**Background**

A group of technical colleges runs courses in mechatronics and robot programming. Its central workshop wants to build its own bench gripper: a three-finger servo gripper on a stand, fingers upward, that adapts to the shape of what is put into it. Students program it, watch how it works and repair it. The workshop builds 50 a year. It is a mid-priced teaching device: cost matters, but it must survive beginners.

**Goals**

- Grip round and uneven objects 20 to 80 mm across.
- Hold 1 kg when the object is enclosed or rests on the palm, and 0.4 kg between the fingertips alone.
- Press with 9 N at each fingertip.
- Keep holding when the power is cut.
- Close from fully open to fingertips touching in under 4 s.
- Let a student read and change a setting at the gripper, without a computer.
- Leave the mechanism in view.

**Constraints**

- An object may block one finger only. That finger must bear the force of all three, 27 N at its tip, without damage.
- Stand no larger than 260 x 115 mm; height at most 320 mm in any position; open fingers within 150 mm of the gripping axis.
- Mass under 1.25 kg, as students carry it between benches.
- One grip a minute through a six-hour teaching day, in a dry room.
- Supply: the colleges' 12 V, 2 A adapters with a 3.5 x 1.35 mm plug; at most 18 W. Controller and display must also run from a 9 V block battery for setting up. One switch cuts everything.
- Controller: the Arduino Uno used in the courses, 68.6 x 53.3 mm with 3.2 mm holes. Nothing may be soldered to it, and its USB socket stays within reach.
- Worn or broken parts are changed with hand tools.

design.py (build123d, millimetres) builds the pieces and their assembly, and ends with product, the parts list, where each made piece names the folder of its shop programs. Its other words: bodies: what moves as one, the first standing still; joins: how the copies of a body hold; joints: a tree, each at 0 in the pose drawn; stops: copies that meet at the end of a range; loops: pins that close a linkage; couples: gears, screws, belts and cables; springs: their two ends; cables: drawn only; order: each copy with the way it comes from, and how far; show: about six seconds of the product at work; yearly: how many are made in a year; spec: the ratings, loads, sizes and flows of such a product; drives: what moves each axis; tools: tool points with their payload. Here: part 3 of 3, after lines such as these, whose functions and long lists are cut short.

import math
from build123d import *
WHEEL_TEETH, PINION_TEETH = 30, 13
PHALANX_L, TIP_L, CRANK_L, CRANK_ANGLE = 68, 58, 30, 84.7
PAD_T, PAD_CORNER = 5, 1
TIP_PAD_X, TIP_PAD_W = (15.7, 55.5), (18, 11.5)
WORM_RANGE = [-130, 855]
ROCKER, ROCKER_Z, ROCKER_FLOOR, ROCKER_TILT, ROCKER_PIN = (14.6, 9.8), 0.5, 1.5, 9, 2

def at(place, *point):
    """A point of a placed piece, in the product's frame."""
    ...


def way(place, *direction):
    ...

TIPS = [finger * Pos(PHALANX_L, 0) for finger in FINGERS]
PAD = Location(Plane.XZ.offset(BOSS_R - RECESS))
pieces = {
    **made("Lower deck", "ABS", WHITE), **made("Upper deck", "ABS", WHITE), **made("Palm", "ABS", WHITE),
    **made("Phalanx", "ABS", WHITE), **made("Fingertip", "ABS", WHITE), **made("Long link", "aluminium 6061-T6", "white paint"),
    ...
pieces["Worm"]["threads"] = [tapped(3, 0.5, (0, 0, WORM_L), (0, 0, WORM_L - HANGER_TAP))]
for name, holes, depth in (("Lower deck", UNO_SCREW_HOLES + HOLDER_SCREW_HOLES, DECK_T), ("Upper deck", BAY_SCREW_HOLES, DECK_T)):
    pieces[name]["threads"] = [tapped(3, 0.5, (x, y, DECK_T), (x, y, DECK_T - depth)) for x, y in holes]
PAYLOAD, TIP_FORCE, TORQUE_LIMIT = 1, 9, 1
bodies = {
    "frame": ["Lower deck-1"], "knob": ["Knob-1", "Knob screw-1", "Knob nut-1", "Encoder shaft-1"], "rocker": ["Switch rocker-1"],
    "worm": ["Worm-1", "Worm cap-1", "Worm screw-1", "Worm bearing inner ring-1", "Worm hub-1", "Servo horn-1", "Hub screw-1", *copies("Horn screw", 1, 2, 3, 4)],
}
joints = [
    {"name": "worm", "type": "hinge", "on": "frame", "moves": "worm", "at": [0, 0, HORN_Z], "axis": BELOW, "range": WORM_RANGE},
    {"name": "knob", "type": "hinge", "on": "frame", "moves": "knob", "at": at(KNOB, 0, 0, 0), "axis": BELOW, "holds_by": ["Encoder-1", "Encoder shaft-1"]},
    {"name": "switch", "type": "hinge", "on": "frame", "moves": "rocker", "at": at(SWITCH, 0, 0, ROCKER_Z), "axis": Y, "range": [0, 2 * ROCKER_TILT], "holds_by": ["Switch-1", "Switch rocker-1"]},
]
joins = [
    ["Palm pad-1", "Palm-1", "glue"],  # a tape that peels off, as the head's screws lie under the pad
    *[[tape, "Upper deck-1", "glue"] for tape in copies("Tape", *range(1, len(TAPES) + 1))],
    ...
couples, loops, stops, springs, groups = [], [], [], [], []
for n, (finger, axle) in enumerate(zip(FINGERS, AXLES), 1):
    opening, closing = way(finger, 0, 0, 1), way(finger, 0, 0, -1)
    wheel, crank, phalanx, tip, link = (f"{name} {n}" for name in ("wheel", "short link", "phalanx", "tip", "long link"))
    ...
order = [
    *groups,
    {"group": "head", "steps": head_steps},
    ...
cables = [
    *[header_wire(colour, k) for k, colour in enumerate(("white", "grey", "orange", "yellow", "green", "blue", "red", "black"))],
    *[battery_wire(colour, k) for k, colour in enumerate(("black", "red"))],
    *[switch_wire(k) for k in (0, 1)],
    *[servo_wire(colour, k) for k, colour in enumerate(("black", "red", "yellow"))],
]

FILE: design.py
product = {
    "name": "Three-finger adaptive servo gripper on its stand",
    "yearly": 50,
    "pieces": pieces,
    "bodies": bodies,
    "joins": joins,
    "joints": joints,
    "stops": stops,
    "loops": loops,
    "couples": couples,
    "springs": springs,
    "cables": cables,
    "order": order,
    # The servo gives 0.5 N m for good and 2.5 N m at stall. Left at full duty, as it is sold, it meets the board's current limiter at 0.6 A, which is 1 N m.
    # The controller sets the servo's goal acceleration, so that it starts and stops on a ramp of 0.1 s and the limiter doesn't pull its supply down.
    # It closes at full speed. When the servo reports a rising load, the controller sets the servo's own limit to that 1 N m, squeezes for a second and lets go; the worm then holds without current.
    # The controller stores the turn count at each turn. As turning the worm by hand falsifies it, the first opening after each start frees the worm with a short pulse, and runs at 0.25 N m until the fingers meet their stops, where the count begins anew.
    "drives": [{"joint": "worm", "by": ["Servo case-1", "Servo horn-1"], "rated": 0.5, "peak": 2.5, "speed": 330, "brake": False}],
    "tools": [{"on": f"Tip pad-{n}", "at": at(tip * PAD, sum(TIP_PAD_X) / 2, 0, PAD_T), "payload_kg": PAYLOAD / len(TIPS)} for n, tip in enumerate(TIPS, 1)],
    "show": [
        {"move": {"switch": 2 * ROCKER_TILT}, "seconds": 0.3},
        {"move": {"worm": 672, "knob": 270}, "seconds": 2.6},
        {"move": {"worm": 200, "knob": 80}, "seconds": 1.9},
        {"move": {"worm": 740, "knob": 295, **{f"middle {n}": 76 for n in (1, 2, 3)}}, "seconds": 2.1},
    ],
    "spec": {
        "grams": 1060, "volts": 12, "watts": 18,
        "work": [{"drive": "worm", "by": "motor", "out": "knuckle 1", "travel": (WORM_RANGE[1] - WORM_RANGE[0]) // PINION_TEETH, "newtons": TIP_FORCE * (PHALANX_L + TIP_L), "rated": 1000 * TORQUE_LIMIT}],
        # Any one finger may be blocked alone, and take the force of all three.
        "loads": [{"on": f"Tip pad-{n}", "newtons": len(TIPS) * TIP_FORCE, "way": way(tip, 0, 1, 0), "at": at(tip * PAD, TIP_PAD_X[1] - 2, 0, PAD_T)} for n, tip in enumerate(TIPS, 1)],
    },
}
